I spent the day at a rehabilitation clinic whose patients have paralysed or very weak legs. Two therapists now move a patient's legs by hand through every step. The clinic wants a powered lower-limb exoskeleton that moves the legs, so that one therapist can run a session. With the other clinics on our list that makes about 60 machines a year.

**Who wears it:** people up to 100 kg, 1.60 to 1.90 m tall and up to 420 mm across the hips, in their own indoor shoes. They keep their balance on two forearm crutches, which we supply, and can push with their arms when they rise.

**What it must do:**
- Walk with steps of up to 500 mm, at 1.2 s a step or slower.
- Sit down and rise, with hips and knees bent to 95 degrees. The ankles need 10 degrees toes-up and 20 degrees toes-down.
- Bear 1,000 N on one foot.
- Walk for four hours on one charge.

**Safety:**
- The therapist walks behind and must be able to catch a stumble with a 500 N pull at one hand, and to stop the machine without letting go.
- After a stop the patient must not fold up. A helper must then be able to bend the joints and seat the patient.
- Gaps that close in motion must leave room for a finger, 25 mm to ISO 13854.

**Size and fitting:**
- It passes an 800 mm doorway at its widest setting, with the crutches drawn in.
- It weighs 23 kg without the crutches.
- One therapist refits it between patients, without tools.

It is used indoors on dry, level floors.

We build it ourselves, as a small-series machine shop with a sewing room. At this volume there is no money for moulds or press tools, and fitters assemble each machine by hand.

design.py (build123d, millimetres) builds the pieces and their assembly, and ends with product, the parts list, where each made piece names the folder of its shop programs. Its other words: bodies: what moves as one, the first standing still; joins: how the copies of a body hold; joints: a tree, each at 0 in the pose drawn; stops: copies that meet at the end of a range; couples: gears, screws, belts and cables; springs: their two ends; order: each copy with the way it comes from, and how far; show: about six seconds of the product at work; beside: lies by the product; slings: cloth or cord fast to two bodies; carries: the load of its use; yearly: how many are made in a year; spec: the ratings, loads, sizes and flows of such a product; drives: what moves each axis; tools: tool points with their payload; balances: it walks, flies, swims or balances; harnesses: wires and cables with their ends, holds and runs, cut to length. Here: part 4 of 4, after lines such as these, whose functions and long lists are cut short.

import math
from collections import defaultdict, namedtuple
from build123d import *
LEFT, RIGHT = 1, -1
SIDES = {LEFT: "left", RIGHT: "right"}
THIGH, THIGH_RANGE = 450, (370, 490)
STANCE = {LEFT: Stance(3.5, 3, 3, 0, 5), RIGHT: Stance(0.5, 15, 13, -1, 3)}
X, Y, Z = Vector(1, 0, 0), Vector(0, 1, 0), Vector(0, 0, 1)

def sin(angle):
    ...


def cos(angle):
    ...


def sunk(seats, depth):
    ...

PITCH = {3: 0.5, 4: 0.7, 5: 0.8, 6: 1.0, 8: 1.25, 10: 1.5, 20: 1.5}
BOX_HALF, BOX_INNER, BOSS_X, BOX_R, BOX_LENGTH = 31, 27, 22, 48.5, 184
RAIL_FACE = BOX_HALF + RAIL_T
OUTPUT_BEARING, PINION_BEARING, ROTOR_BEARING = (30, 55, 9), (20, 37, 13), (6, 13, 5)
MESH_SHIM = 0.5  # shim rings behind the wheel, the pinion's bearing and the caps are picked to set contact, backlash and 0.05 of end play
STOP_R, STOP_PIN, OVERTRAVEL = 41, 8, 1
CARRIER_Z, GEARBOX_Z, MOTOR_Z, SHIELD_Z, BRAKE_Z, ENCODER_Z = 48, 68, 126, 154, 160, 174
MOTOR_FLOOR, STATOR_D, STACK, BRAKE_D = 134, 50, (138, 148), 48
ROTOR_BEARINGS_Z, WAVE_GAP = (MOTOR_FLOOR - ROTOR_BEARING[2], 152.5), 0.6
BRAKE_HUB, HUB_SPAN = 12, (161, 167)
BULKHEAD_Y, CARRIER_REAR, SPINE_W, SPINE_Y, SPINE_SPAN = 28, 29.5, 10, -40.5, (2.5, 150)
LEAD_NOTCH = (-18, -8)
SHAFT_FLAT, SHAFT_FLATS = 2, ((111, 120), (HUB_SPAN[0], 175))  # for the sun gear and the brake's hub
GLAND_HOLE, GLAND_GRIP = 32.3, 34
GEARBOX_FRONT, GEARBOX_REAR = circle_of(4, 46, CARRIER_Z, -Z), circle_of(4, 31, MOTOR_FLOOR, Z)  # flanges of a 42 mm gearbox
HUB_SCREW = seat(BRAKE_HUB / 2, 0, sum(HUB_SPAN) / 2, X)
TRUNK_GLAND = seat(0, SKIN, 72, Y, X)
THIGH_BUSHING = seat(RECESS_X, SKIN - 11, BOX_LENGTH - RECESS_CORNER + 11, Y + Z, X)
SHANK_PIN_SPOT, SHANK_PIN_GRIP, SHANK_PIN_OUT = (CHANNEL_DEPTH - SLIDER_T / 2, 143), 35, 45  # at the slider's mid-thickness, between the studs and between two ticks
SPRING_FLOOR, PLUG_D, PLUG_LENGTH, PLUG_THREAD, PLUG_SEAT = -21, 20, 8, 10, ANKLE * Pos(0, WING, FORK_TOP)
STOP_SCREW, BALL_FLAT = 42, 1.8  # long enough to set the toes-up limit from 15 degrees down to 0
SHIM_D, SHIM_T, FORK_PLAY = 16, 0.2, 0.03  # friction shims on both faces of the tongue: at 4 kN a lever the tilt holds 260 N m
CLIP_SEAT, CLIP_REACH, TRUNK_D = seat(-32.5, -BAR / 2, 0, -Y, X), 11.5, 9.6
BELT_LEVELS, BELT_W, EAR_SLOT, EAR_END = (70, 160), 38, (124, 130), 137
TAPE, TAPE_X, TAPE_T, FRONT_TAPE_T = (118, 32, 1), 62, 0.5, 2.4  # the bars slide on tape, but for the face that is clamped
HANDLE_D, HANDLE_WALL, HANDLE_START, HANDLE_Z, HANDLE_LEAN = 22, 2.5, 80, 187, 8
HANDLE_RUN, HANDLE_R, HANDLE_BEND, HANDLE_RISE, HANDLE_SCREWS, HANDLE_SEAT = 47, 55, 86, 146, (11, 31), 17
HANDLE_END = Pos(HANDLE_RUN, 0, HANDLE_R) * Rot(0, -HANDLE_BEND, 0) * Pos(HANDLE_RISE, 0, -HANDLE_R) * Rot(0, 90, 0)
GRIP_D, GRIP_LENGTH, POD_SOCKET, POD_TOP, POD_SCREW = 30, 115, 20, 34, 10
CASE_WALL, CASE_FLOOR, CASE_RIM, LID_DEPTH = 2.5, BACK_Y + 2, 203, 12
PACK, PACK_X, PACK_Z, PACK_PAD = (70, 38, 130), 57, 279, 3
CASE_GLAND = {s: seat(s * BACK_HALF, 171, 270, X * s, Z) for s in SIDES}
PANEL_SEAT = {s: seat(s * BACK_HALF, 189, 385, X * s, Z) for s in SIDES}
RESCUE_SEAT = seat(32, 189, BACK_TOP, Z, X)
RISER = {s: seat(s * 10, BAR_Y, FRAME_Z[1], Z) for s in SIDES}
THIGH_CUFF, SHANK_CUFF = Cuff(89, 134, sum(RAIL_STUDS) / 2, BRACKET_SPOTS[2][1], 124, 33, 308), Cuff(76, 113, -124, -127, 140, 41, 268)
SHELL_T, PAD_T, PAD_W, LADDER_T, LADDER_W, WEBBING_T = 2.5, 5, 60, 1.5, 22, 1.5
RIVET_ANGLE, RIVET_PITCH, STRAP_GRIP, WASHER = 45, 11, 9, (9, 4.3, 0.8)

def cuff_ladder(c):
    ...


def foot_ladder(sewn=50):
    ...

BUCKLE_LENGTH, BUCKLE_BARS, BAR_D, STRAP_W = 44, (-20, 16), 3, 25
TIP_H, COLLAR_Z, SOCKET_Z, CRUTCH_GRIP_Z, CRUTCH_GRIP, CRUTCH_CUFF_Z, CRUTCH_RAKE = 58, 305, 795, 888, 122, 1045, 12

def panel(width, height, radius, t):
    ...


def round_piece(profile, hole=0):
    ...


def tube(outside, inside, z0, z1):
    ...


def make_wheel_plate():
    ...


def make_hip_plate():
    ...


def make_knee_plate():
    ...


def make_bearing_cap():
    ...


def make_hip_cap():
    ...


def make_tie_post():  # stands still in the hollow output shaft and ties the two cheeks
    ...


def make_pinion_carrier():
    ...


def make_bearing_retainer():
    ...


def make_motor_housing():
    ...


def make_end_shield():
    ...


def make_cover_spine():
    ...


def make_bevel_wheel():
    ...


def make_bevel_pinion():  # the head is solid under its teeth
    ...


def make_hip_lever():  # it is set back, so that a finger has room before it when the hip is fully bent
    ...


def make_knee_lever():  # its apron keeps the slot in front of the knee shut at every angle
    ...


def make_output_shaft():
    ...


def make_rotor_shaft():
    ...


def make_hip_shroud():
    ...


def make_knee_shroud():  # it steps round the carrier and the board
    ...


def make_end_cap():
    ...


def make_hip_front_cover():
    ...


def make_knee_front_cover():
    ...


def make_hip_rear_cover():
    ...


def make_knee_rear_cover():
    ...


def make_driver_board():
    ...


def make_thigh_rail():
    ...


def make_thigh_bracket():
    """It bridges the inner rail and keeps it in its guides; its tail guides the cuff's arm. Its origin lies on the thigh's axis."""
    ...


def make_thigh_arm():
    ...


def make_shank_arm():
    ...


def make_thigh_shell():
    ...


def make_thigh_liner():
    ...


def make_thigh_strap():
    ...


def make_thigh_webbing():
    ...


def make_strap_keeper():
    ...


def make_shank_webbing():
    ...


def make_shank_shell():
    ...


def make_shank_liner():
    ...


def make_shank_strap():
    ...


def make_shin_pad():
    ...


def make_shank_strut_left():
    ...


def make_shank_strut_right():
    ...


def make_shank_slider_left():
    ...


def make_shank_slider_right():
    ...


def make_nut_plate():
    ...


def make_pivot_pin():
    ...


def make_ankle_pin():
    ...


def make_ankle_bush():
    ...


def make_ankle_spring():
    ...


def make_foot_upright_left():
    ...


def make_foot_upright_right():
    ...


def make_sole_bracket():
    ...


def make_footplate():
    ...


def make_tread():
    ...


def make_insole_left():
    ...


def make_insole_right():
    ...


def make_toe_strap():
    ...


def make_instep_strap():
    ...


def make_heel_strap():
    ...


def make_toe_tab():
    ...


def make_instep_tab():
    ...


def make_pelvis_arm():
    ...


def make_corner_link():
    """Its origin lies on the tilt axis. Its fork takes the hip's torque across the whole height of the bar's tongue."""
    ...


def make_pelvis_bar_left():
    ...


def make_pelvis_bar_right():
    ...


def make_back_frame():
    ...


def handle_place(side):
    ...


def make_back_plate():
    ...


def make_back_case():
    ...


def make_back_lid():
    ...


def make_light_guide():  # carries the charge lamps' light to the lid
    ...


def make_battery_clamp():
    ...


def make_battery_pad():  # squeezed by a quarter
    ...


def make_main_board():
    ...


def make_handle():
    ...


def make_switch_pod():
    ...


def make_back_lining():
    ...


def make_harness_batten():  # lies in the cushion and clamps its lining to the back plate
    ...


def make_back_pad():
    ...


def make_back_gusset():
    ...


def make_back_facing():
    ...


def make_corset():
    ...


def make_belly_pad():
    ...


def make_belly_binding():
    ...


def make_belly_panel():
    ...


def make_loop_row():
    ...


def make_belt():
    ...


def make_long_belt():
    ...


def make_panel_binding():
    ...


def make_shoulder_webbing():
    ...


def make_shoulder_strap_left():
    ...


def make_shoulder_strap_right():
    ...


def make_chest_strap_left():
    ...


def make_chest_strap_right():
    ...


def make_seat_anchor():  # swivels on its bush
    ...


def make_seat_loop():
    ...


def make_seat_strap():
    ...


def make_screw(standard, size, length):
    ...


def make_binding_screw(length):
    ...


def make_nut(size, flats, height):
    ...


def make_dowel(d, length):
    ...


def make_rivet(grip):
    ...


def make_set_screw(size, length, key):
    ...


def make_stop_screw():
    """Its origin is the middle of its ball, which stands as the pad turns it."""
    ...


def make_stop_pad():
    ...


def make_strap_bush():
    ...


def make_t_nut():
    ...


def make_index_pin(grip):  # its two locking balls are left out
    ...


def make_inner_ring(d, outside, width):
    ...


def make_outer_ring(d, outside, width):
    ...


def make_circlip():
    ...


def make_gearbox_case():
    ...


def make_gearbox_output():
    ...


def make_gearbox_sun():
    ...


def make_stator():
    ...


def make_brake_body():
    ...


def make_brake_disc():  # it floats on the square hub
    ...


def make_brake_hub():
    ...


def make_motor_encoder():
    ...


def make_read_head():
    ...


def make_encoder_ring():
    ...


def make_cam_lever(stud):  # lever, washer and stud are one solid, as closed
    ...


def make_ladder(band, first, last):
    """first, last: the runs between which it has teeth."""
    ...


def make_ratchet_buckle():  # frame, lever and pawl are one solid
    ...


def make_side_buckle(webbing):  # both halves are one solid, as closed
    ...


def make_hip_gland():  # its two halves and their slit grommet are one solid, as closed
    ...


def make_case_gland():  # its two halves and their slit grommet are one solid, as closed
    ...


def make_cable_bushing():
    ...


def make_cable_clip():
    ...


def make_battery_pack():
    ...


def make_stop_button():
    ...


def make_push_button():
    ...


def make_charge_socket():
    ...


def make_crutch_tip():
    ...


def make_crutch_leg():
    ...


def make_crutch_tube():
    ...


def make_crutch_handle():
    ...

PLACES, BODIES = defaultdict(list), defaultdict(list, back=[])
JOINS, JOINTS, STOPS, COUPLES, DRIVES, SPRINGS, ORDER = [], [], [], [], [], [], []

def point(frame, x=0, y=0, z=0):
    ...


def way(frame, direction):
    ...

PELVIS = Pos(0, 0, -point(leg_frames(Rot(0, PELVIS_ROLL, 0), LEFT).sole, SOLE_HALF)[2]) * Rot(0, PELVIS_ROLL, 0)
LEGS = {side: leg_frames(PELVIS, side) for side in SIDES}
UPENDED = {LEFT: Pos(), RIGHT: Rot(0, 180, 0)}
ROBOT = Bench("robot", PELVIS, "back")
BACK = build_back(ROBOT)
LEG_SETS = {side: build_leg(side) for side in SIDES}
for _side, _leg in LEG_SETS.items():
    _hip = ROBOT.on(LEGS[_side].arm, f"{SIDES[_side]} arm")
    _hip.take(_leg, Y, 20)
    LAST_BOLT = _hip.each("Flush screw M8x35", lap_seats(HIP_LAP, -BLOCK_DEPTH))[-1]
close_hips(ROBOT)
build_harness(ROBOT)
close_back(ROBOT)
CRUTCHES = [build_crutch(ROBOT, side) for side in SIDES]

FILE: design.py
# ================================================================ Wiring
# VBAT  25.55 V from two packs, 30 A fuse each; charged at 29.4 V and 7 A at most through the socket, a 10 A fuse and a diode
# VM    one rail a leg from VBAT, 30 A fuse and 40 A relay, precharged; 24 A rated, 48 A for seconds; by the trunk to the hip's driver board, by a 15 A fuse and the thigh cable to the knee's
# VL    logic rail from VBAT, 2 A fuse, latched on by the power button; it runs beside the twisted CAN pair and its own ground, and each board makes 3.3 V from it
# SAFE  VL behind the stop button (right handle lead): it feeds the relays' coils and, by the bus, the gate drivers and brakes, so a stop shuts the bridges and closes the brakes whatever VM does
# FREE  from VBAT, 2 A fuse, while the helper holds the rescue button: by the bus it opens the brakes, with the motors dead
# Each motor (12 A) and its thermistor: bridge and input of its driver board, motor lead. Each brake (0.3 A): switch and 0.5 A fuse of that board, brake lead
# Each motor encoder and joint encoder: an SSI input of that board, by its own lead. Step button: input of the main board, left handle lead
PACK_VOLTS, MOTOR_AMPS, BRAKE_AMPS = 25.55, 12, 0.3
TRUNK_AMPS = 2 * MOTOR_AMPS
MAIN_SOCKETS = {kind: {LEFT: f"J{2 * k + 1}", RIGHT: f"J{2 * k + 2}"} for k, kind in enumerate(("pack", "power", "bus", "button"))}
PANEL_SOCKETS = {"charge": "J9", "power": "J10", "rescue": "J11"}
BUS_PINS = "VL SAFE FREE GND CANH CANL"
HARNESSES, THREADED = [], {"fitted_in_place": True}


def socket(board, ref, **more):
    return {"board": board, "ref": ref, **more}


def main_socket(kind, side, **more):
    return socket("Main board-1", MAIN_SOCKETS[kind][side], **more)


def lead(copy, frame, at, out, by="lead", **more):
    return {"on": copy, "by": by, "at": point(frame, *at), "out": way(frame, out), **more}


def hold(copy, frame, at=(0, 0, 0), along=Z):
    return {"by": copy, "at": point(frame, *at), "along": way(frame, along)}


def led(frame, *spots):
    return [point(frame, *spot) for spot in spots]


def wires(first, last, size, amps, start=1, **colours):
    """One wire for each net, pin for pin."""
    return [[net, f"{first}.{start + k}", f"{last}.{k + 1}", f"AWG{size} {colour} silicone", amps] for k, (net, colour) in enumerate(colours.items())]


def harness(name, after, ends, runs, cores, holds=None, **more):
    HARNESSES.append({"name": name.capitalize(), "after": after, "ends": ends, "holds": holds or {}, "runs": runs, "wires": cores, **more})


def wire_drive(name, frame, parts):
    board, after = parts["board"], parts["wired"]
    over_brake = ((-17, -34, 165), (-20, -20, 178), (-20, 10, 178))
    harness(f"{name} motor lead", after, {"unit": lead(parts["stator"], frame, (sum(LEAD_NOTCH) / 2, -BULKHEAD_Y - 0.5, STACK[1] + 2), -Y, row=way(frame, X)), "plug": socket(board, "J4", **THREADED), "probe": socket(board, "J9", **THREADED)},
            [["unit", 125, *led(frame, *over_brake, (-16, 32, 170)), "plug"], ["unit", 160, *led(frame, *over_brake, (-15, 44, 160), (-15, 45, 130)), "probe"]],
            wires("unit", "plug", 16, MOTOR_AMPS, U="red", V="yellow", W="blue") + wires("unit", "probe", 28, 0.01, 4, WINDING="white", GND="black"))
    harness(f"{name} brake lead", after, {"unit": lead(parts["brake"], frame, (4, BRAKE_D / 2, 166), Y), "plug": socket(board, "J8")},
            [["unit", 60, *led(frame, (3, 38, 158), (6, 45, 135)), "plug"]], wires("unit", "plug", 26, BRAKE_AMPS, BRAKE_FEED="red", BRAKE="brown"))
    harness(f"{name} motor encoder lead", after, {"unit": lead(parts["encoder"], frame, (0, BRAKE_D / 2, ENCODER_Z + 2.5), Y), "plug": socket(board, "J7")},
            [["unit", 85, *led(frame, (-3, 38, 168), (-3, 45, 135)), "plug"]],
            wires("unit", "plug", 28, 0.03, **{"+3V3": "red"}, MOTOR_CS="white", MOTOR_CLK="yellow", MOTOR_DATA="green", GND="black"))
    harness(f"{name} joint encoder lead", after, {"unit": lead(parts["reader"], frame, (BOSS_X - 1, 0, 39), Z), "plug": socket(board, "J3")},
            [["unit", 90, *led(frame, (24.5, 2, 48), (24.5, 11, 74), (26, 33, 79), (22, 45, 75)), "plug"]],
            wires("unit", "plug", 28, 0.1, **{"+3V3": "red"}, JOINT_CLK="yellow", JOINT_DATA="green", GND="black"))

def wire_leg(side):
    """Trunk and thigh cable are made and tested with their plugs on; the plugs pass the holes, and the split glands and grommets close round them after. Their plus wires have a red band at each end."""
    word, leg, parts = SIDES[side], LEGS[side], LEG_SETS[side].parts
    hip, knee = parts["hip"], parts["knee"]
    wire_drive(f"{word} hip", leg.hip, hip)
    wire_drive(f"{word} knee", leg.knee, knee)
    bus = wires("bus out", "bus in", 26, 2 * BRAKE_AMPS, VL="orange", SAFE="violet", FREE="white", GND="black")
    pair = [{"kind": "1x2x0.14 twisted pair robot cable", "d": 2.4, "from": "bus out", "to": "bus in", "cores": [["CANH", "5", "5", "yellow", 0.05], ["CANL", "6", "6", "green", 0.05]]}]
    inside = (17, 41, 158)
    harness(f"{word} thigh cable", knee["linked"],
            {"out": socket(hip["board"], "J5"), "bus out": socket(hip["board"], "J6"), "in": socket(knee["board"], "J5"), "bus in": socket(knee["board"], "J6")},
            [["out", 24, "upper"], ["bus out", 54, *led(leg.hip, inside), "upper"],
             {"via": ["upper", 175, *led(leg.hip, (0, 95, THIGH / 2)), "lower"], "cover": "sleeve"},
             ["lower", 24, "in"], ["lower", 54, *led(leg.knee, inside), "bus in"]],
            wires("out", "in", 16, MOTOR_AMPS, GND="black", LINK="black") + bus,
            {"upper": hold(hip["bushing"], leg.hip * THIGH_BUSHING), "lower": hold(knee["bushing"], leg.knee * THIGH_BUSHING)}, cables=pair)
    harness(f"{word} trunk", LAST_BOLT,
            {"out": main_socket("power", side), "bus out": main_socket("bus", side), "in": socket(hip["board"], "J1"), "bus in": socket(hip["board"], "J2")},
            [["out", 140, *led(PELVIS, (side * 92, 196, 356), (side * 104, 184, 320), (side * 106, 173, 280)), "case"],
             ["bus out", 140, *led(PELVIS, (side * 88, 174, 354), (side * 107, 172, 325), (side * 108, 169, 280)), "case"],
             {"via": ["case", 200, *led(PELVIS, (side * 172, 146, 258), (side * 208, 140, 195)), "clip"], "cover": "sleeve"},
             {"via": ["clip", 445, *led(PELVIS, (side * 215, 200, 40), (side * 240, 200, -60)), "hip"], "cover": "sleeve"},
             ["hip", 28, "in"], ["hip", 36, "bus in"]],
            wires("out", "in", 12, TRUNK_AMPS, GND="black", **{f"VM_{word[0].upper()}>VM": "black"}) + bus,
            {"case": hold(BACK["gland"][side], PELVIS * CASE_GLAND[side]), "hip": hold(parts["gland"], leg.hip * TRUNK_GLAND, (0, 0, GLAND_GRIP)),
             "clip": hold(BACK["clip"][side], leg.tilt * UPENDED[side] * CLIP_SEAT, (CLIP_REACH, 0, TRUNK_D / 2 + 1.5), Y)}, cables=pair)


def wire_back(side):
    word, tube_frame, panel_frame = SIDES[side], PELVIS * handle_place(side), PELVIS * PANEL_SEAT[side]
    harness(f"{word} pack lead", LAST_BOLT, {"unit": lead(BACK["pack"][side], PELVIS, (side * 72, 184, PACK_Z + PACK[2] / 2), Z), "plug": main_socket("pack", side)},
            [["unit", 80, *led(PELVIS, (side * 60, 205, 372)), "plug"]], wires("unit", "plug", 12, TRUNK_AMPS, GND="black", **{f"PACK_{word[0].upper()}": "red"}))
    bend = (HANDLE_RUN + HANDLE_R * sin(45), 0, HANDLE_R * (1 - cos(45)))
    harness(f"{word} handle lead", LAST_BOLT,
            {"unit": lead(BACK["button"][side], tube_frame * HANDLE_END, (0, 0, POD_TOP - 20), -Z), "plug": main_socket("button", side, **THREADED)},
            [{"via": ["unit", 450, *led(tube_frame * HANDLE_END, (0, 0, -HANDLE_RISE)), *led(tube_frame, bend, (HANDLE_RUN, 0, 0), (-10, 0, 0)),
                      *led(PELVIS * RISER[side], (0, 0, -8), (0, 0, 10)), "tape"], "cover": "sleeve"}, ["tape", 130, *led(PELVIS, (side * 14, 165, 305), (side * 14, 184, 348)), "plug"]],
            wires("unit", "plug", 24, 1.4, VL="orange", SAFE="violet", STOP="white", GND="black") if side == RIGHT else wires("unit", "plug", 24, 0.01, STEP="white", GND="black"),
            {"tape": {**hold("tape", PELVIS, (side * 13, CASE_FLOOR + 2.4, 248)), "on": "Back case-1"}})


def wire_panel(name, place, depth, length, via, cores):
    frame = PELVIS * place
    harness(f"{name} lead", LAST_BOLT, {"unit": lead(BACK["panel"][name], frame, (0, 0, -depth), -Z, "solder", pitch=4, row=way(frame, X)), "plug": socket("Main board-1", PANEL_SOCKETS[name])},
            [["unit", length, *led(PELVIS, via), "plug"]], cores)


for _side in SIDES:
    wire_leg(_side)
    wire_back(_side)
wire_panel("charge", PANEL_SEAT[LEFT], 16, 70, (86, 196, 405), wires("unit", "plug", 18, 7, GND="black", CHARGE="red"))
wire_panel("power", PANEL_SEAT[RIGHT], 20, 70, (-86, 196, 405), wires("unit", "plug", 24, 0.01, BUTTON="white", GND="black"))
wire_panel("rescue", RESCUE_SEAT, 20, 40, (32, 186, 420), wires("unit", "plug", 24, 4 * BRAKE_AMPS, RESCUE="red", FREE="white"))


# ================================================================ Pieces
HARD_ALLOY, ALLOY, SHEET_ALLOY, STEEL = "aluminium 7075-T6", "aluminium 6061-T6", "aluminium 5052-H32", "alloy steel 42CrMo4"
ANODISED, COVER_PAINT, BLACK_PLASTIC, GREY_PLASTIC, PADDING, WEBBING = "#29272a anodised", "#3b393f paint", "#222225 plastic", "#3a3b42 plastic", "#27272b fabric", "#36363d fabric"
GEARBOX = "planetary gearbox 42 mm 66:1, 20 N m rated, 40 N m peak"
MOTOR = "frameless brushless motor 50 mm, 24 V 250 W, 0.35 N m at 6500 rpm, 0.7 N m peak"
BRAKE = "spring-applied brake 48 mm, 24 V 7 W, 0.6 N m"
LADDER = "ladder strap 22 mm for a ratchet buckle"
JOINT_BEARING = "deep groove ball bearing 16006-2RS, 30 x 55 x 9"
TWO_ROW_BEARING = "double-row angular contact ball bearing 3904-2RS, 20 x 37 x 13"
CRUTCH = "forearm crutch, 120 kg"


def made(material, finish, *names, **more):
    return {name: {"folder": name.lower().replace(" ", "_"), "material": material, "finish": finish, **more} for name in names}


def thread(d, pitch, length, male=True):
    return [{"male": male, "d": d, "pitch": pitch, "from": [0, 0, 0], "to": [0, 0, -length]}]


def tapped(seats, d, depth):
    return [{"male": False, "d": d, "pitch": PITCH[d], "from": point(place), "to": point(place, z=-depth)} for place in seats]


PIECES = {
    **made(HARD_ALLOY, ANODISED, "Wheel plate", "Hip plate", "Knee plate", "Hip lever", "Knee lever", "Thigh rail", "Shank strut left", "Shank strut right",
           "Shank slider left", "Shank slider right", "Foot upright left", "Foot upright right", "Pelvis arm", "Corner link", "Pelvis bar left",
           "Pelvis bar right", "Thigh bracket", "Thigh arm", "Shank arm", "Back frame", "Back plate", "Footplate", "Bearing cap", "Hip cap"),
    **made(ALLOY, ANODISED, "Handle", "Thigh shell", "Shank shell"),
    **made(HARD_ALLOY, "aluminium", "Tie post"),
    **made(ALLOY, "aluminium", "Pinion carrier", "Motor housing", "End shield", "Cover spine", "Battery clamp", "Harness batten"),
    **made(SHEET_ALLOY, COVER_PAINT, "Hip front cover", "Knee front cover", "Hip rear cover", "Knee rear cover"),
    **made(STEEL, "steel", "Output shaft", "Rotor shaft"),
    **made("case-hardening steel 16MnCr5", "steel", "Bevel wheel", "Bevel pinion"),
    **made(STEEL, "blackened steel", "Sole bracket", "Nut plate"),
    **made("stainless steel 304", "stainless steel", "Bearing retainer", "Seat anchor"),
    **made(STEEL, "nickel", "Pivot pin", "Ankle pin"),
    **made("spring steel", "steel", "Ankle spring"),
    **made("phosphor bronze", "bronze", "Ankle bush"),
    **made("PA12", BLACK_PLASTIC, "End cap", "Hip shroud", "Knee shroud", "Back case", "Back lid", "Switch pod"),
    **made("acrylic", "clear", "Light guide"),
    **made("FR4", "green plastic", "Driver board", "Main board"),
    **made("rubber", "black rubber", "Tread"),
    **made("foam", PADDING, "Insole left", "Insole right", "Battery pad", "Back pad"),
    **made("fabric", PADDING, "Back lining", "Back gusset", "Back facing", "Thigh liner", "Shank liner", "Shin pad", "Thigh strap",
           "Shank strap", "Strap keeper", "Toe tab", "Toe strap", "Instep tab", "Instep strap", "Heel strap", "Corset",
           "Belly pad", "Panel binding", "Shoulder strap left", "Shoulder strap right"),
    **made("fabric", WEBBING, "Belly binding", "Belly panel", "Loop row", "Belt", "Long belt", "Chest strap left", "Chest strap right", "Shoulder webbing",
           "Thigh webbing", "Shank webbing", "Seat strap", "Seat loop"),
    "Gearbox case": {"bought": GEARBOX, "finish": "steel", "grams": 250, "threads": tapped(sunk(GEARBOX_FRONT, GEARBOX_Z - CARRIER_Z), 4, 8) + tapped(sunk(GEARBOX_REAR, MOTOR_FLOOR - MOTOR_Z), 3, 6)},
    "Gearbox output": {"bought": GEARBOX, "finish": "steel", "grams": 205},
    "Gearbox sun": {"bought": GEARBOX, "finish": "steel", "grams": 2},
    "Motor stator": {"bought": MOTOR, "finish": "copper", "grams": 72},
    "Motor rotor": {"bought": MOTOR, "finish": "steel", "grams": 26},
    "Brake": {"bought": BRAKE, "finish": "blackened steel", "grams": 112},
    "Brake disc": {"bought": BRAKE, "finish": "brass", "grams": 6},
    "Brake hub": {"bought": "square rotor hub 12 mm, bore 5", "finish": "steel", "grams": 5, "threads": tapped([HUB_SCREW], 3, BRAKE_HUB / 2 - SHAFT_FLAT)},
    "Motor encoder": {"bought": "magnetic encoder module, 12 bit SSI 3.3 V", "finish": "green plastic", "grams": 7},
    "Encoder magnet": {"bought": "MAGNET 4x2"},
    "Joint encoder head": {"bought": "absolute magnetic encoder read head 17 bit SSI 3.3 V", "finish": "green plastic", "grams": 4},
    "Joint encoder ring": {"bought": "magnetic encoder ring 55 mm", "finish": "blackened steel", "grams": 16},
    "Bearing 16006 inner ring": {"bought": JOINT_BEARING, "finish": "steel", "material": "bearing steel 100Cr6", "grams": 30},
    "Bearing 16006 outer ring": {"bought": JOINT_BEARING, "finish": "steel", "material": "bearing steel 100Cr6", "grams": 55},
    "Bearing 686 inner ring": {"bought": "BEARING 686"},
    "Bearing 686 outer ring": {"bought": "BEARING 686"},
    "Bearing 3904 inner ring": {"bought": TWO_ROW_BEARING, "finish": "steel", "material": "bearing steel 100Cr6", "grams": 18},
    "Bearing 3904 outer ring": {"bought": TWO_ROW_BEARING, "finish": "steel", "material": "bearing steel 100Cr6", "grams": 32},
    "Output shim": {"bought": "shim ring DIN 988 45 x 55 x 0.5", "finish": "steel", "material": "spring steel"},
    "Gear shim": {"bought": "shim ring DIN 988 30 x 37 x 0.5", "finish": "steel", "material": "spring steel"},
    "Wave washer": {"bought": "wave spring washer for a 13 mm bearing", "finish": "blackened steel", "material": "spring steel", "flexible": True},
    "Circlip": {"bought": "circlip DIN 471 20 x 1.2", "finish": "blackened steel", "material": "spring steel"},
    "Stop pin": {"bought": "hardened dowel pin ISO 8734 8 x 28", "finish": "steel", "material": "bearing steel 100Cr6"},
    "Dowel 5x16": {"bought": "ISO2338 5x16"},
    "Dowel 6x16": {"bought": "ISO2338 6x16"},
    "Button screw M3x6": {"bought": "ISO7380 M3x6", "finish": "stainless steel"},
    "Button screw M3x8": {"bought": "ISO7380 M3x8", "finish": "stainless steel"},
    "Button screw M3x25": {"bought": "ISO7380 M3x25", "finish": "stainless steel"},
    "Button screw M4x6": {"bought": "ISO7380 M4x6", "finish": "blackened steel"},
    "Button screw M4x8": {"bought": "ISO7380 M4x8", "finish": "blackened steel"},
    "Button screw M4x10": {"bought": "ISO7380 M4x10", "finish": "blackened steel"},
    "Button screw M4x25": {"bought": "ISO7380 M4x25", "finish": "blackened steel"},
    "Button screw M5x10": {"bought": "ISO7380 M5x10", "finish": "blackened steel"},
    "Button screw M5x16": {"bought": "ISO7380 M5x16", "finish": "blackened steel"},
    "Button screw M6x10": {"bought": "ISO7380 M6x10", "finish": "blackened steel"},
    "Button screw M6x12": {"bought": "ISO7380 M6x12", "finish": "blackened steel"},
    "Button screw M6x35": {"bought": "ISO7380 M6x35", "finish": "blackened steel"},
    "Button screw M6x50": {"bought": "ISO7380 M6x50", "finish": "blackened steel"},
    "Cap screw M3x10": {"bought": "ISO4762 M3x10", "finish": "stainless steel"},
    "Cap screw M3x12": {"bought": "ISO4762 M3x12", "finish": "stainless steel"},
    "Cap screw M6x8": {"bought": "ISO4762 M6x8", "finish": "stainless steel"},
    "Cap screw M6x25": {"bought": "ISO4762 M6x25", "finish": "blackened steel"},
    "Flush screw M3x8": {"bought": "ISO10642 M3x8", "finish": "stainless steel"},
    "Flush screw M4x12": {"bought": "ISO10642 M4x12", "finish": "stainless steel"},
    "Flush screw M5x12": {"bought": "ISO10642 M5x12", "finish": "stainless steel"},
    "Flush screw M5x14": {"bought": "ISO10642 M5x14", "finish": "stainless steel"},
    "Flush screw M5x16": {"bought": "ISO10642 M5x16", "finish": "stainless steel"},
    "Flush screw M5x25": {"bought": "ISO10642 M5x25", "finish": "stainless steel"},
    "Flush screw M6x12": {"bought": "ISO10642 M6x12", "finish": "stainless steel"},
    "Flush screw M8x25": {"bought": "ISO10642 M8x25", "finish": "stainless steel"},
    "Flush screw M8x35": {"bought": "ISO10642 M8x35", "finish": "stainless steel"},
    "Set screw M3x4": {"bought": "ISO4026 M3x4"},
    "Stop screw": {"bought": "ball-end thrust screw M10x42 with a flat-faced swivel ball, hardened", "finish": "blackened steel",
                   "threads": [{"male": True, "d": 10, "pitch": PITCH[10], "from": [0, 0, STOP_SCREW - BALL_FLAT], "to": [0, 0, 2]}]},
    "Stop pad": {"bought": "hardened rest button 12 mm, shank 6", "finish": "blackened steel", "material": "tool steel O1"},
    "Spring plug": {"bought": "socket screw plug M20x1.5", "finish": "blackened steel", "threads": thread(PLUG_D, PITCH[PLUG_D], PLUG_LENGTH)},
    "Index pin": {"bought": "ball lock pin 6 x 70, hardened stainless", "finish": "blackened steel", "grams": 27},
    "Shank pin": {"bought": "ball lock pin 6 x 35, hardened stainless", "finish": "blackened steel", "grams": 19},
    "T nut": {"bought": "T-slot nut DIN 508 M6 x 8", "finish": "blackened steel", "threads": tapped([Pos(0, 0, 6)], 6, 10)},
    "Slide tape": {"bought": "self-adhesive nylon slide tape 0.5 mm", "finish": BLACK_PLASTIC, "material": "PA6"},
    "Slide strip": {"bought": "self-adhesive nylon slide strip 2.4 mm", "finish": BLACK_PLASTIC, "material": "PA6"},
    "Buckle screw": {"bought": "binding screw M4x4, head 12", "finish": "blackened steel", "threads": thread(4, 0.7, 4)},
    "Strap screw": {"bought": "binding screw M4x8, head 12", "finish": "blackened steel", "threads": thread(4, 0.7, 8)},
    "Friction shim": {"bought": "diamond-coated friction washer for M6, 16 x 0.2", "finish": "steel"},
    "Tapping screw": {"bought": "TAPPING 2.9x9.5", "finish": "stainless steel"},
    "Strap bush": {"bought": "flanged spacer bush for M6, 9 x 5.2", "finish": "stainless steel", "material": "stainless steel 304"},
    "Thin nut M10": {"bought": "ISO4035 M10"},
    "Lock nut M6": {"bought": "ISO7040 M6"},
    "Socket nut": {"bought": "ISO4035 M12x1.5"},
    "Insert M3": {"bought": "INSERT M3x4"},
    "Insert M4": {"bought": "INSERT M4x6"},
    "Rivet": {"bought": "RIVET 4x4"},
    "Strap rivet": {"bought": "RIVET 4x9"},
    "Rivet washer": {"bought": "ISO7089 M4"},
    **{f"Cam lever {stud}": {"bought": f"cam clamping lever with screw M6x{stud}", "finish": "blackened steel", "grams": 31 + stud // 5, "threads": thread(6, 1, stud)} for stud in (10, 16, 20, 30, 35, 50)},
    "Hip gland": {"bought": "split snap-in cable gland with plug hood, for a 32 mm hole", "finish": BLACK_PLASTIC, "material": "PA6"},
    "Case gland": {"bought": "split snap-in cable gland for a 32 mm hole", "finish": BLACK_PLASTIC, "material": "PA6"},
    "Cable bushing": {"bought": "slit strain-relief grommet for a 13 mm hole", "finish": "black rubber", "material": "rubber"},
    "Cable clip": {"bought": "P-clip 9.6 mm", "finish": BLACK_PLASTIC, "material": "PA6"},
    "Battery pack": {"bought": "lithium-ion battery pack 7S2P 25.55 V 5.7 Ah 30 A with protection board and thermistor", "finish": "#1668c0 plastic", "grams": 720},
    "Stop button": {"bought": "emergency stop switch 16 mm, 2 NC, 30 V 3 A", "finish": "red plastic", "grams": 18, "threads": thread(16, 1, 10)},
    "Push button": {"bought": "push button switch 16 mm, 30 V 2 A", "finish": "stainless steel", "grams": 12, "threads": thread(16, 1, 10)},
    "Switch nut": {"bought": "ring nut M16x1", "finish": BLACK_PLASTIC, "grams": 1, "threads": thread(16, 1, -3, male=False)},
    "Charge socket": {"bought": "DC charge socket 5.5 x 2.5, 30 V 8 A", "finish": "steel", "grams": 9, "threads": thread(12, 1.5, 10)},
    "Grip": {"bought": "handlebar grip for 22 mm tube", "finish": "black rubber", "material": "rubber", "grams": 40},
    "Ratchet buckle": {"bought": "ratchet buckle for a 22 mm ladder strap", "finish": "blackened steel", "grams": 22, "threads": tapped([Pos(0, 0, -0.4)], 4, 4.1)},
    "Thigh ladder": {"bought": LADDER, "finish": GREY_PLASTIC, "material": "PA6", "flexible": True},
    "Shank ladder": {"bought": LADDER, "finish": GREY_PLASTIC, "material": "PA6", "flexible": True},
    "Foot ladder": {"bought": LADDER, "finish": GREY_PLASTIC, "material": "PA6", "flexible": True},
    "Belt buckle": {"bought": "side-release buckle 38 mm", "finish": GREY_PLASTIC, "material": "acetal (POM)", "grams": 16},
    "Strap buckle": {"bought": "side-release buckle 25 mm", "finish": GREY_PLASTIC, "material": "acetal (POM)", "grams": 10},
    "Crutch handle": {"bought": CRUTCH, "finish": "#0a5cc4 plastic", "grams": 290},
    "Crutch tube": {"bought": CRUTCH, "finish": "#0a84c8 paint", "grams": 150},
    "Crutch leg": {"bought": CRUTCH, "finish": "#0a84c8 paint", "grams": 100},
    "Crutch collar": {"bought": CRUTCH, "finish": "#6b7280 plastic", "grams": 10},
    "Crutch tip": {"bought": CRUTCH, "finish": "#6b7280 plastic", "grams": 62},
    "Crutch reflector": {"bought": CRUTCH, "finish": "#b02838 plastic", "grams": 3},
}


def copies(name, piece):
    return [place * piece for place in PLACES[name]]


if __name__ == "__main__":
    assembly = Compound(children=[
        *copies("Wheel plate", make_wheel_plate()),  # Wheel plate
        *copies("Hip plate", make_hip_plate()),  # Hip plate
        *copies("Knee plate", make_knee_plate()),  # Knee plate
        *copies("Hip lever", make_hip_lever()),  # Hip lever
        *copies("Knee lever", make_knee_lever()),  # Knee lever
        *copies("Thigh rail", make_thigh_rail()),  # Thigh rail
        *copies("Shank strut left", make_shank_strut_left()),  # Shank strut left
        *copies("Shank strut right", make_shank_strut_right()),  # Shank strut right
        *copies("Shank slider left", make_shank_slider_left()),  # Shank slider left
        *copies("Shank slider right", make_shank_slider_right()),  # Shank slider right
        *copies("Foot upright left", make_foot_upright_left()),  # Foot upright left
        *copies("Foot upright right", make_foot_upright_right()),  # Foot upright right
        *copies("Pelvis arm", make_pelvis_arm()),  # Pelvis arm
        *copies("Corner link", make_corner_link()),  # Corner link
        *copies("Pelvis bar left", make_pelvis_bar_left()),  # Pelvis bar left
        *copies("Pelvis bar right", make_pelvis_bar_right()),  # Pelvis bar right
        *copies("Thigh bracket", make_thigh_bracket()),  # Thigh bracket
        *copies("Thigh arm", make_thigh_arm()),  # Thigh arm
        *copies("Shank arm", make_shank_arm()),  # Shank arm
        *copies("Back frame", make_back_frame()),  # Back frame
        *copies("Back plate", make_back_plate()),  # Back plate
        *copies("Footplate", make_footplate()),  # Footplate
        *copies("Bearing cap", make_bearing_cap()),  # Bearing cap
        *copies("Hip cap", make_hip_cap()),  # Hip cap
        *copies("Tie post", make_tie_post()),  # Tie post
        *copies("Handle", make_handle()),  # Handle
        *copies("Pinion carrier", make_pinion_carrier()),  # Pinion carrier
        *copies("Motor housing", make_motor_housing()),  # Motor housing
        *copies("End shield", make_end_shield()),  # End shield
        *copies("Cover spine", make_cover_spine()),  # Cover spine
        *copies("Battery clamp", make_battery_clamp()),  # Battery clamp
        *copies("Harness batten", make_harness_batten()),  # Harness batten
        *copies("Hip front cover", make_hip_front_cover()),  # Hip front cover
        *copies("Knee front cover", make_knee_front_cover()),  # Knee front cover
        *copies("Hip rear cover", make_hip_rear_cover()),  # Hip rear cover
        *copies("Knee rear cover", make_knee_rear_cover()),  # Knee rear cover
        *copies("Output shaft", make_output_shaft()),  # Output shaft
        *copies("Rotor shaft", make_rotor_shaft()),  # Rotor shaft
        *copies("Bevel wheel", make_bevel_wheel()),  # Bevel wheel
        *copies("Bevel pinion", make_bevel_pinion()),  # Bevel pinion
        *copies("Sole bracket", make_sole_bracket()),  # Sole bracket
        *copies("Nut plate", make_nut_plate()),  # Nut plate
        *copies("Bearing retainer", make_bearing_retainer()),  # Bearing retainer
        *copies("Seat anchor", make_seat_anchor()),  # Seat anchor
        *copies("Pivot pin", make_pivot_pin()),  # Pivot pin
        *copies("Ankle pin", make_ankle_pin()),  # Ankle pin
        *copies("Ankle spring", make_ankle_spring()),  # Ankle spring
        *copies("Ankle bush", make_ankle_bush()),  # Ankle bush
        *copies("End cap", make_end_cap()),  # End cap
        *copies("Hip shroud", make_hip_shroud()),  # Hip shroud
        *copies("Knee shroud", make_knee_shroud()),  # Knee shroud
        *copies("Back case", make_back_case()),  # Back case
        *copies("Back lid", make_back_lid()),  # Back lid
        *copies("Switch pod", make_switch_pod()),  # Switch pod
        *copies("Light guide", make_light_guide()),  # Light guide
        *copies("Driver board", make_driver_board()),  # Driver board
        *copies("Main board", make_main_board()),  # Main board
        *copies("Thigh shell", make_thigh_shell()),  # Thigh shell
        *copies("Shank shell", make_shank_shell()),  # Shank shell
        *copies("Tread", make_tread()),  # Tread
        *copies("Insole left", make_insole_left()),  # Insole left
        *copies("Insole right", make_insole_right()),  # Insole right
        *copies("Battery pad", make_battery_pad()),  # Battery pad
        *copies("Back pad", make_back_pad()),  # Back pad
        *copies("Back lining", make_back_lining()),  # Back lining
        *copies("Back gusset", make_back_gusset()),  # Back gusset
        *copies("Back facing", make_back_facing()),  # Back facing
        *copies("Thigh liner", make_thigh_liner()),  # Thigh liner
        *copies("Shank liner", make_shank_liner()),  # Shank liner
        *copies("Shin pad", make_shin_pad()),  # Shin pad
        *copies("Thigh strap", make_thigh_strap()),  # Thigh strap
        *copies("Shank strap", make_shank_strap()),  # Shank strap
        *copies("Thigh webbing", make_thigh_webbing()),  # Thigh webbing
        *copies("Shank webbing", make_shank_webbing()),  # Shank webbing
        *copies("Strap keeper", make_strap_keeper()),  # Strap keeper
        *copies("Toe tab", make_toe_tab()),  # Toe tab
        *copies("Toe strap", make_toe_strap()),  # Toe strap
        *copies("Instep tab", make_instep_tab()),  # Instep tab
        *copies("Instep strap", make_instep_strap()),  # Instep strap
        *copies("Heel strap", make_heel_strap()),  # Heel strap
        *copies("Corset", make_corset()),  # Corset
        *copies("Belly pad", make_belly_pad()),  # Belly pad
        *copies("Shoulder strap left", make_shoulder_strap_left()),  # Shoulder strap left
        *copies("Shoulder strap right", make_shoulder_strap_right()),  # Shoulder strap right
        *copies("Seat strap", make_seat_strap()),  # Seat strap
        *copies("Seat loop", make_seat_loop()),  # Seat loop
        *copies("Belly binding", make_belly_binding()),  # Belly binding
        *copies("Belly panel", make_belly_panel()),  # Belly panel
        *copies("Loop row", make_loop_row()),  # Loop row
        *copies("Belt", make_belt()),  # Belt
        *copies("Long belt", make_long_belt()),  # Long belt
        *copies("Panel binding", make_panel_binding()),  # Panel binding
        *copies("Chest strap left", make_chest_strap_left()),  # Chest strap left
        *copies("Chest strap right", make_chest_strap_right()),  # Chest strap right
        *copies("Shoulder webbing", make_shoulder_webbing()),  # Shoulder webbing
        *copies("Gearbox case", make_gearbox_case()),  # Gearbox case
        *copies("Gearbox output", make_gearbox_output()),  # Gearbox output
        *copies("Gearbox sun", make_gearbox_sun()),  # Gearbox sun
        *copies("Motor stator", make_stator()),  # Motor stator
        *copies("Motor rotor", tube(29.2, 20.04, *STACK)),  # Motor rotor
        *copies("Brake", make_brake_body()),  # Brake
        *copies("Brake disc", make_brake_disc()),  # Brake disc
        *copies("Brake hub", make_brake_hub()),  # Brake hub
        *copies("Motor encoder", make_motor_encoder()),  # Motor encoder
        *copies("Encoder magnet", tube(4, 0, 0, 2)),  # Encoder magnet
        *copies("Joint encoder head", make_read_head()),  # Joint encoder head
        *copies("Joint encoder ring", make_encoder_ring()),  # Joint encoder ring
        *copies("Bearing 16006 inner ring", make_inner_ring(*OUTPUT_BEARING)),  # Bearing 16006 inner ring
        *copies("Bearing 16006 outer ring", make_outer_ring(*OUTPUT_BEARING)),  # Bearing 16006 outer ring
        *copies("Bearing 686 inner ring", make_inner_ring(*ROTOR_BEARING)),  # Bearing 686 inner ring
        *copies("Bearing 686 outer ring", make_outer_ring(*ROTOR_BEARING)),  # Bearing 686 outer ring
        *copies("Bearing 3904 inner ring", make_inner_ring(*PINION_BEARING)),  # Bearing 3904 inner ring
        *copies("Bearing 3904 outer ring", make_outer_ring(*PINION_BEARING)),  # Bearing 3904 outer ring
        *copies("Output shim", tube(OUTPUT_BEARING[1] - 0.1, 45, 0, MESH_SHIM)),  # Output shim
        *copies("Gear shim", tube(PINION_BEARING[1] - 0.1, 30, 0, MESH_SHIM)),  # Gear shim
        *copies("Wave washer", tube(ROTOR_BEARING[1] - 0.2, 10, 0, WAVE_GAP + 0.2)),  # Wave washer
        *copies("Circlip", make_circlip()),  # Circlip
        *copies("Stop pin", make_dowel(STOP_PIN, 28)),  # Stop pin
        *copies("Dowel 5x16", make_dowel(5, 16)),  # Dowel 5x16
        *copies("Dowel 6x16", make_dowel(6, 16)),  # Dowel 6x16
        *copies("Button screw M3x6", make_screw("ISO7380", 3, 6)),  # Button screw M3x6
        *copies("Button screw M3x8", make_screw("ISO7380", 3, 8)),  # Button screw M3x8
        *copies("Button screw M3x25", make_screw("ISO7380", 3, 25)),  # Button screw M3x25
        *copies("Button screw M4x6", make_screw("ISO7380", 4, 6)),  # Button screw M4x6
        *copies("Button screw M4x8", make_screw("ISO7380", 4, 8)),  # Button screw M4x8
        *copies("Button screw M4x10", make_screw("ISO7380", 4, 10)),  # Button screw M4x10
        *copies("Button screw M4x25", make_screw("ISO7380", 4, 25)),  # Button screw M4x25
        *copies("Button screw M5x10", make_screw("ISO7380", 5, 10)),  # Button screw M5x10
        *copies("Button screw M5x16", make_screw("ISO7380", 5, 16)),  # Button screw M5x16
        *copies("Button screw M6x10", make_screw("ISO7380", 6, 10)),  # Button screw M6x10
        *copies("Button screw M6x12", make_screw("ISO7380", 6, 12)),  # Button screw M6x12
        *copies("Button screw M6x35", make_screw("ISO7380", 6, 35)),  # Button screw M6x35
        *copies("Button screw M6x50", make_screw("ISO7380", 6, 50)),  # Button screw M6x50
        *copies("Cap screw M3x10", make_screw("ISO4762", 3, 10)),  # Cap screw M3x10
        *copies("Cap screw M3x12", make_screw("ISO4762", 3, 12)),  # Cap screw M3x12
        *copies("Cap screw M6x8", make_screw("ISO4762", 6, 8)),  # Cap screw M6x8
        *copies("Cap screw M6x25", make_screw("ISO4762", 6, 25)),  # Cap screw M6x25
        *copies("Flush screw M3x8", make_screw("ISO10642", 3, 8)),  # Flush screw M3x8
        *copies("Flush screw M4x12", make_screw("ISO10642", 4, 12)),  # Flush screw M4x12
        *copies("Flush screw M5x12", make_screw("ISO10642", 5, 12)),  # Flush screw M5x12
        *copies("Flush screw M5x14", make_screw("ISO10642", 5, 14)),  # Flush screw M5x14
        *copies("Flush screw M5x16", make_screw("ISO10642", 5, 16)),  # Flush screw M5x16
        *copies("Flush screw M5x25", make_screw("ISO10642", 5, 25)),  # Flush screw M5x25
        *copies("Flush screw M6x12", make_screw("ISO10642", 6, 12)),  # Flush screw M6x12
        *copies("Flush screw M8x25", make_screw("ISO10642", 8, 25)),  # Flush screw M8x25
        *copies("Flush screw M8x35", make_screw("ISO10642", 8, 35)),  # Flush screw M8x35
        *copies("Set screw M3x4", make_set_screw(3, 4, 1.5)),  # Set screw M3x4
        *copies("Stop screw", make_stop_screw()),  # Stop screw
        *copies("Stop pad", make_stop_pad()),  # Stop pad
        *copies("Spring plug", make_set_screw(PLUG_D, PLUG_LENGTH, 10)),  # Spring plug
        *copies("Index pin", make_index_pin(2 * RAIL_FACE)),  # Index pin
        *copies("Shank pin", make_index_pin(SHANK_PIN_GRIP)),  # Shank pin
        *copies("T nut", make_t_nut()),  # T nut
        *copies("Slide tape", panel(*TAPE, TAPE_T)),  # Slide tape
        *copies("Slide strip", panel(*TAPE, FRONT_TAPE_T)),  # Slide strip
        *copies("Buckle screw", make_binding_screw(4)),  # Buckle screw
        *copies("Strap screw", make_binding_screw(8)),  # Strap screw
        *copies("Friction shim", tube(SHIM_D, 6.2, 0, SHIM_T)),  # Friction shim
        *copies("Tapping screw", make_screw("TAPPING", 2.9, 9.5)),  # Tapping screw
        *copies("Strap bush", make_strap_bush()),  # Strap bush
        *copies("Thin nut M10", make_nut(10, 16, 5)),  # Thin nut M10
        *copies("Lock nut M6", make_nut(6, 10, 7)),  # Lock nut M6
        *copies("Socket nut", make_nut(12, 18, 6)),  # Socket nut
        *copies("Insert M3", tube(4, 3, -4, 0)),  # Insert M3
        *copies("Insert M4", tube(5, 4, -6, 0)),  # Insert M4
        *copies("Rivet", make_rivet(SHELL_T + LADDER_T)),  # Rivet
        *copies("Strap rivet", make_rivet(STRAP_GRIP)),  # Strap rivet
        *copies("Rivet washer", tube(*WASHER[:2], 0, WASHER[2])),  # Rivet washer
        *copies("Cam lever 10", make_cam_lever(10)),  # Cam lever 10
        *copies("Cam lever 16", make_cam_lever(16)),  # Cam lever 16
        *copies("Cam lever 20", make_cam_lever(20)),  # Cam lever 20
        *copies("Cam lever 30", make_cam_lever(30)),  # Cam lever 30
        *copies("Cam lever 35", make_cam_lever(35)),  # Cam lever 35
        *copies("Cam lever 50", make_cam_lever(50)),  # Cam lever 50
        *copies("Hip gland", make_hip_gland()),  # Hip gland
        *copies("Case gland", make_case_gland()),  # Case gland
        *copies("Cable bushing", make_cable_bushing()),  # Cable bushing
        *copies("Cable clip", make_cable_clip()),  # Cable clip
        *copies("Battery pack", make_battery_pack()),  # Battery pack
        *copies("Stop button", make_stop_button()),  # Stop button
        *copies("Push button", make_push_button()),  # Push button
        *copies("Switch nut", tube(20, 16, 0, 3)),  # Switch nut
        *copies("Charge socket", make_charge_socket()),  # Charge socket
        *copies("Grip", tube(GRIP_D, HANDLE_D + 0.04, 0, GRIP_LENGTH)),  # Grip
        *copies("Ratchet buckle", make_ratchet_buckle()),  # Ratchet buckle
        *copies("Thigh ladder", make_ladder(cuff_ladder(THIGH_CUFF), 10, 140)),  # Thigh ladder
        *copies("Shank ladder", make_ladder(cuff_ladder(SHANK_CUFF), 10, 160)),  # Shank ladder
        *copies("Foot ladder", make_ladder(foot_ladder(), 44, 162)),  # Foot ladder
        *copies("Belt buckle", make_side_buckle(BELT_W)),  # Belt buckle
        *copies("Strap buckle", make_side_buckle(STRAP_W)),  # Strap buckle
        *copies("Crutch handle", make_crutch_handle()),  # Crutch handle
        *copies("Crutch tube", make_crutch_tube()),  # Crutch tube
        *copies("Crutch leg", make_crutch_leg()),  # Crutch leg
        *copies("Crutch collar", round_piece([(11.5, COLLAR_Z - 22), (13, COLLAR_Z - 18), (13, COLLAR_Z)], 19)),  # Crutch collar
        *copies("Crutch tip", make_crutch_tip()),  # Crutch tip
        *copies("Crutch reflector", panel(22, 27, 10, 1.5)),  # Crutch reflector
    ])


def pose(left, right, seconds):
    legs = ((LEFT, left), (RIGHT, right))
    return {"move": {f"{SIDES[s]} {name}": angle - getattr(STANCE[s], name) for s, angles in legs for name, angle in zip(("hip", "knee", "ankle"), angles)}, "seconds": seconds}


HEEL_STRIKE, MID_STANCE, TOE_OFF, SWING, RISING = (24, 4, 8), (2, 4, -2), (-14, 4, -12), (42, 65, -5), (62, 72, -12)

product = {
    "name": "Lower-limb rehabilitation exoskeleton",
    "yearly": 60,
    "pieces": PIECES,
    "bodies": BODIES,
    "joins": JOINS,
    "joints": JOINTS,
    "stops": STOPS,
    "couples": COUPLES,
    "drives": DRIVES,
    "springs": SPRINGS,
    "slings": [["Seat strap-1", "right hip box", "left hip box"]],
    "harnesses": HARNESSES,
    "order": ORDER + ROBOT.steps,
    "balances": True,
    "beside": [copy for crutch in CRUTCHES for copy in crutch],
    # the 16 kg leg of a 100 kg wearer lies in both cuffs; 10 kg at the shank cuff loads the hip as much
    "tools": [{"on": leg.parts["cuff"], "at": leg.parts["cuff_at"], "payload_kg": 10} for leg in LEG_SETS.values()],
    "carries": [{"on": [LEG_SETS[LEFT].parts["footplate"]], "newtons": 1000}],
    "show": [pose(TOE_OFF, HEEL_STRIKE, 0.6), pose(SWING, MID_STANCE, 0.7), pose(HEEL_STRIKE, TOE_OFF, 0.7), pose(MID_STANCE, SWING, 0.7),
             pose(MID_STANCE, MID_STANCE, 0.7), pose(RISING, RISING, 1.4), pose(MID_STANCE, MID_STANCE, 1.4)],
    "spec": {"grams": 23000 + 2 * 615, "volts": PACK_VOLTS, "watts": 70, "run_hours": 4,  # the robot and its two crutches; mean power in walking
             "loads": [{"on": "Grip-1", "newtons": 500, "way": [0, 1, 0]}]},  # the assistant catches a stumble
}
